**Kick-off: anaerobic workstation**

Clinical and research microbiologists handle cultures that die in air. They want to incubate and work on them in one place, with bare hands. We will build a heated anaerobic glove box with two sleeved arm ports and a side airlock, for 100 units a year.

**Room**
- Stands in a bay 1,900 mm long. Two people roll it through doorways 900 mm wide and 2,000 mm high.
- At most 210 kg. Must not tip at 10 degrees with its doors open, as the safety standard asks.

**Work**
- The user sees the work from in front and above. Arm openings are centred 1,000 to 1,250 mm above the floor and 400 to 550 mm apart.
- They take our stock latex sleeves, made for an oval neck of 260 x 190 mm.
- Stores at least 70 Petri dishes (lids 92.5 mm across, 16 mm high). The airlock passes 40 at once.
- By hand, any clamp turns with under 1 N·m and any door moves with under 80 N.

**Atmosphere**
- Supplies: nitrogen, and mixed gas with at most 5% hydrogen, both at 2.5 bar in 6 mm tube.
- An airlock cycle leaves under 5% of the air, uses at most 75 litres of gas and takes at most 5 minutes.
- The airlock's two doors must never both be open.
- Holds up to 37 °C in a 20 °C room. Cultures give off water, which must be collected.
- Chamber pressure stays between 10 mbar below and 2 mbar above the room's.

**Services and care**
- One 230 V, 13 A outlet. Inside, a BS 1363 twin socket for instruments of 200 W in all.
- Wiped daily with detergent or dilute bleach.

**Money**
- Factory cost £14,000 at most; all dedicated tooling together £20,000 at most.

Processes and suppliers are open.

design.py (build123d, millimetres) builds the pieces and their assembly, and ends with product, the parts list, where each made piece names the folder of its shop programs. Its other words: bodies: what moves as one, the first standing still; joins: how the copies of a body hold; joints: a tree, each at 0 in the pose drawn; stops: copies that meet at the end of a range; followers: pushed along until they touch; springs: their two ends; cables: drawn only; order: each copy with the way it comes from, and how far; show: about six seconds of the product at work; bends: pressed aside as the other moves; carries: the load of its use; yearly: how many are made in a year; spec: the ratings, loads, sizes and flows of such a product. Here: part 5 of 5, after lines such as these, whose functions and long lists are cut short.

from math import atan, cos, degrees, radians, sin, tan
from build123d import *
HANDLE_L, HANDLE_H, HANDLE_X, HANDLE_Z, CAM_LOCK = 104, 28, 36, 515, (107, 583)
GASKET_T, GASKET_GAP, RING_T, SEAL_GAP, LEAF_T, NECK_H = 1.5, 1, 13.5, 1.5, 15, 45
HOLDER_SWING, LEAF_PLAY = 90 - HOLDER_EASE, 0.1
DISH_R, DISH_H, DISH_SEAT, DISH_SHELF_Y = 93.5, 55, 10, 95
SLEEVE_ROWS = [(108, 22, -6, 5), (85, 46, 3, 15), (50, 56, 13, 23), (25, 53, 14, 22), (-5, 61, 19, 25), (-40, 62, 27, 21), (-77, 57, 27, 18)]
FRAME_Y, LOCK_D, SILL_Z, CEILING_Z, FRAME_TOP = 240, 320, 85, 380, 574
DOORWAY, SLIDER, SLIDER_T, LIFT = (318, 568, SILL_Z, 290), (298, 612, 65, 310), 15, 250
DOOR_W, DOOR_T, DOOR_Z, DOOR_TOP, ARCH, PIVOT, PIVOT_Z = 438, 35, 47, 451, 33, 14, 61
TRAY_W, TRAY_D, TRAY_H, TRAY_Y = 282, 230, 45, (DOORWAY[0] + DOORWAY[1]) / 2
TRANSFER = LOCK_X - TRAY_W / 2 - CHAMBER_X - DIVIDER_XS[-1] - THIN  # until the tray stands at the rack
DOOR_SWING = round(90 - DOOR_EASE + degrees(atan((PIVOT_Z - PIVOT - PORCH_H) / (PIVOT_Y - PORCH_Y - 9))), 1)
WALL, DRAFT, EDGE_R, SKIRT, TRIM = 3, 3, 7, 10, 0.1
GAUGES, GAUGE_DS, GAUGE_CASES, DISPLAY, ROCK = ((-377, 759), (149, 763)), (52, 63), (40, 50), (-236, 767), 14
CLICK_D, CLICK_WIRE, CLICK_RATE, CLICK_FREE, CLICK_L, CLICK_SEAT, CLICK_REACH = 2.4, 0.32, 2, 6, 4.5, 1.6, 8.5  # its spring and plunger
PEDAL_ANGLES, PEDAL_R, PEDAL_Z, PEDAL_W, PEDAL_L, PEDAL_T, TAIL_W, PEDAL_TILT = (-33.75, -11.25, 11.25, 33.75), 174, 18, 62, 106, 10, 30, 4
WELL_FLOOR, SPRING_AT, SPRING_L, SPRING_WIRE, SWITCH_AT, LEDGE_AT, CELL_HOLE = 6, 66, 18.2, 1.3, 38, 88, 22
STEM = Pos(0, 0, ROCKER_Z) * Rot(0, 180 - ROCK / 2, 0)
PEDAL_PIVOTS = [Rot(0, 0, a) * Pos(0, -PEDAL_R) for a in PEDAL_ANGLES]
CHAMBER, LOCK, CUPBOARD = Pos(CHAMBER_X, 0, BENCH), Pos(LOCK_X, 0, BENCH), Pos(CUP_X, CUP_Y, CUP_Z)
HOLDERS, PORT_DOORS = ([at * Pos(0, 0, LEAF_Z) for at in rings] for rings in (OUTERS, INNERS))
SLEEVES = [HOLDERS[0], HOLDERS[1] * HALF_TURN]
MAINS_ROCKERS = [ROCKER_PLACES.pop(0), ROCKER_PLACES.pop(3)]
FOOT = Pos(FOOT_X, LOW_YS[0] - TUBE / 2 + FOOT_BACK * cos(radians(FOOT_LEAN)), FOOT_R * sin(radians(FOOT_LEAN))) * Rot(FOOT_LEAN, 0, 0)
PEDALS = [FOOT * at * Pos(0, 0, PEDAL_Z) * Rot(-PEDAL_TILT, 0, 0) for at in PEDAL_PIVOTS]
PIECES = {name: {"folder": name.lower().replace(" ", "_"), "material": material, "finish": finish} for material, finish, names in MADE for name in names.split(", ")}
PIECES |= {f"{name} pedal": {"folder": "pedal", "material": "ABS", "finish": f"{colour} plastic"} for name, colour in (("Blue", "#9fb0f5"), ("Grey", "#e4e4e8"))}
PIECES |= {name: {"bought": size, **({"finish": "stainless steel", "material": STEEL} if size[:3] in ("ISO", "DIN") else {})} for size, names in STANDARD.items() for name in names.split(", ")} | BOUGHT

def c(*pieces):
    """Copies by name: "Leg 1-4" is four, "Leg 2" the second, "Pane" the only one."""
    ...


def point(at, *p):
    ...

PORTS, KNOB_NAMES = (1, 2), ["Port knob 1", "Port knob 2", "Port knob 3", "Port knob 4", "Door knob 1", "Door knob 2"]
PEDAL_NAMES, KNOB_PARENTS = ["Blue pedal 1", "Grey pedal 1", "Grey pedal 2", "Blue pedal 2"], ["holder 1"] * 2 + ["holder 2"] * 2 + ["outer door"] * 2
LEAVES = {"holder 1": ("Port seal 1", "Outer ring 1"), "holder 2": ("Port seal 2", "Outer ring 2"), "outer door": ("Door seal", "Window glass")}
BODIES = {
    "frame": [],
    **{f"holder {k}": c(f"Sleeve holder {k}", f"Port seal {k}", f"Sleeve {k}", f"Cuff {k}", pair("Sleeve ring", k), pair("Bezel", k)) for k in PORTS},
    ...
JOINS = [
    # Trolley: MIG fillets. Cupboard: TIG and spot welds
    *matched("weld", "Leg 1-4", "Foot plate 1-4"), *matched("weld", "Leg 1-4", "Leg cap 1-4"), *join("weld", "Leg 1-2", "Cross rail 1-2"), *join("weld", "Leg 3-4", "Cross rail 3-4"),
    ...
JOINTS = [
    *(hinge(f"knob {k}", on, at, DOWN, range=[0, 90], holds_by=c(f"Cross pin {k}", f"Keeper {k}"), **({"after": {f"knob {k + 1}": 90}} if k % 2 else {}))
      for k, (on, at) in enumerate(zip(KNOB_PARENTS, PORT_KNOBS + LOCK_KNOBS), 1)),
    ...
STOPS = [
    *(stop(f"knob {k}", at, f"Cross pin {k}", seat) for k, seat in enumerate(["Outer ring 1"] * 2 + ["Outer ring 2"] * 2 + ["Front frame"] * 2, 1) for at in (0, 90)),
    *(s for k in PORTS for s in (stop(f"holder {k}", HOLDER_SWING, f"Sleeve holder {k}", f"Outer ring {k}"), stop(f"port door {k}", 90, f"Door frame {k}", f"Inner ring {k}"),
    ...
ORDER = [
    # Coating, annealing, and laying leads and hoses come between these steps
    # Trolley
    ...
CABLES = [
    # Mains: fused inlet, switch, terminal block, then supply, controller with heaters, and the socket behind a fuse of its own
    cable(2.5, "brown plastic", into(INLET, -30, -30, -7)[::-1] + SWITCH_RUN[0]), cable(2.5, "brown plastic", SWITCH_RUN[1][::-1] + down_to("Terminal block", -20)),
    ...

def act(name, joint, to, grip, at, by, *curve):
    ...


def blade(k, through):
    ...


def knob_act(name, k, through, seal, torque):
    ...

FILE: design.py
ACTS = [
    act("key press", "rocker 1", ROCK, "Mains rocker 1", point(MAINS_ROCKERS[0], 6, 0, 4.5), ["Rocker spring-1", c("Rocker plunger 1", "Contact blade 1"), "grease"],
        (0, 0), (0.5, 3.7), (3, 4), (8, 0), (11, -2), (ROCK, -2)),
    knob_act("undo a port knob", 1, LEAF_T, LEAVES["holder 1"], 260),
    act("swing a sleeve holder open", "holder 1", HOLDER_SWING, "Port knob 2", blade(2, LEAF_T), [c("Sleeve holder 1", "Hinge pin 1")], (0, 0), (3, 0.3), (HOLDER_SWING, 0.2)),
    {"act": "push an arm through the cuff", "mate": "forearm", "from": 0, "to": 150, "grip": "Cuff-1", "at": point(SLEEVES[0], 0, SLEEVE_ROWS[-1][0] - 12, SLEEVE_ROWS[-1][2] + SLEEVE_ROWS[-1][3]),
     "by": ["rubber on skin"], "curve": [[0, 0], [40, 20], [90, 8], [150, 12]], "source": "worked"},
    act("press a pedal", "pedal 1", PEDAL_TILT, "Blue pedal 1", point(PEDALS[0], 0, -90, PEDAL_T / 2), ["Pedal spring-1"], (0, 19), (PEDAL_TILT, 33)),
    act("push a port door in", "port door 1", 90, "Door dish 1", point(PORT_DOORS[0], 50, 0, DISH_SEAT + DISH_H - WALL), [c("Door frame 1", "Hinge pin 5")], (0, 0), (3, 0.3), (90, 0.2)),
    knob_act("undo an airlock knob", 5, DOOR_T, LEAVES["outer door"], 430),
    act("door", "outer door", DOOR_SWING, "Door knob 2", blade(6, DOOR_T), [c("Hinge barrel 1", "Hinge shaft 1"), "friction of the bought torque hinges"], (0, 0), (2, 34), (30, 18), (60, 4), (DOOR_SWING, -2)),
    act("draw the tray into the chamber", "tray", TRANSFER, "Tray", point(LOCK, WALL - TRAY_W / 2, TRAY_Y, SILL_Z + TRAY_H - 3), [c("Tray", "Lock floor")], (0, 0), (2, 1.2), (TRANSFER, 1)),
    *(act(f"open the cupboard's {door}", door, 100, f"Handle {k}", point(CUPBOARD, s * HANDLE_X, -HANDLE_H, HANDLE_Z), [f"Door magnet-{k}"], (0, 40), (1, 2), (3, 0.3), (100, 0.3))
      for k, s, door in ((2, 1, "right door"), (1, -1, "left door"))),
]

product = {
    "name": "Anaerobic workstation with airlock", "yearly": 100, "pieces": PIECES, "bodies": BODIES, "joins": JOINS, "joints": JOINTS, "stops": STOPS, "order": ORDER,
    "followers": [{"joint": f"plunger {k}", "between": c(f"Switch plunger {k}", name), "toward": -1} for k, name in enumerate(PEDAL_NAMES, 1)]
    + [{"joint": f"click {k}", "between": c(f"Rocker plunger {k}", f"Contact blade {k}"), "toward": -1} for k in PORTS]
    + [{"joint": f"{leaf} {move}", "between": c(f"Cross pin {2 * k + n}", f"Keeper {2 * k + n}"), "toward": 1} for k, leaf in enumerate(LEAVES) for n, move in enumerate(("ease", "tilt"), 1)]
    + [{"joint": "wedge", "between": c("Sliding door", "Well end"), "toward": 1}],
    "bends": [c(*seal) for seal in LEAVES.values()],
    "cables": CABLES, "carries": [{"on": c(name), "newtons": load} for name, load in (("Shelf", 50), ("Deck 2", 80), ("Cupboard floor", 150))],
    # The 0.68 bar under loads and flows is the airlock's vacuum, and so presses inward; the watts allow 200 for the socket
    "spec": {"size": [1637, 806, 1766], "grams": 194600, "volts": 230, "watts": 600, "ip": 20, "hot": {name: heat for part, heat in (("element", 110), ("frame", 60)) for name in c(f"Heater {part} 1-2")}, "acts": ACTS, "loads": [{"in": "Lock wall-1", "bar": 0.68}],
             "flows": [{"of": "gas", "bar": 0.68, "in": point(LOCK, 0, TRAY_Y, 200), "out": point(CHAMBER, 0, TRAY_Y, 200), "open": {"lift": LIFT}, "shut": {"lift": 0}, "bore": 150}],
             # What is wiped down; the condenser behind the baffle and the cylinder in the well meet only water
             "wetted": c("Deck 1-6", "Shelf", "Tray", "Door shelf 1-2", "Floor", "Latch shaft 1-2", "Drive shaft 1-2", "Engager 1-4", "Spring coupling 1-2", "Door carrier"), "meets": ["water", "bleach"], "range_c": [10, 40]},
    "springs": [{"copy": f"Pedal spring-{k}", "from": ["footswitch", point(FOOT * at, 0, -SPRING_AT, WELL_FLOOR - 2)], "to": [f"pedal {k}", point(FOOT * at, 0, -SPRING_AT, WELL_FLOOR - 2 + SPRING_L)]}
                for k, at in enumerate(PEDAL_PIVOTS, 1)]
    + [{"copy": f"Rocker spring-{k}", "from": [f"rocker {k}", point(at * STEM, 0, 0, CLICK_SEAT)], "to": [f"click {k}", point(at * STEM, 0, 0, CLICK_SEAT + CLICK_L)]} for k, at in zip(PORTS, MAINS_ROCKERS)],
    "show": [{"move": {f"knob {k}": 90 for k in (1, 2, 5, 6)}, "seconds": 0.6}, {"move": {"holder 1": HOLDER_SWING, "outer door": DOOR_SWING}, "seconds": 1.2},
             {"move": {"holder 1": 0, "outer door": 0}, "seconds": 1.1}, {"move": {f"knob {k}": 0 for k in (1, 2, 5, 6)}, "seconds": 0.5},
             {"move": {"pedal 1": PEDAL_TILT, "pedal 4": PEDAL_TILT, "latch 1": 90, "latch 2": 90}, "light": True, "seconds": 0.6}, {"move": {"port door 1": 90, "port door 2": 90, "lift": LIFT}, "seconds": 1.2},
             {"move": {"tray": TRANSFER}, "seconds": 1.1}],
}
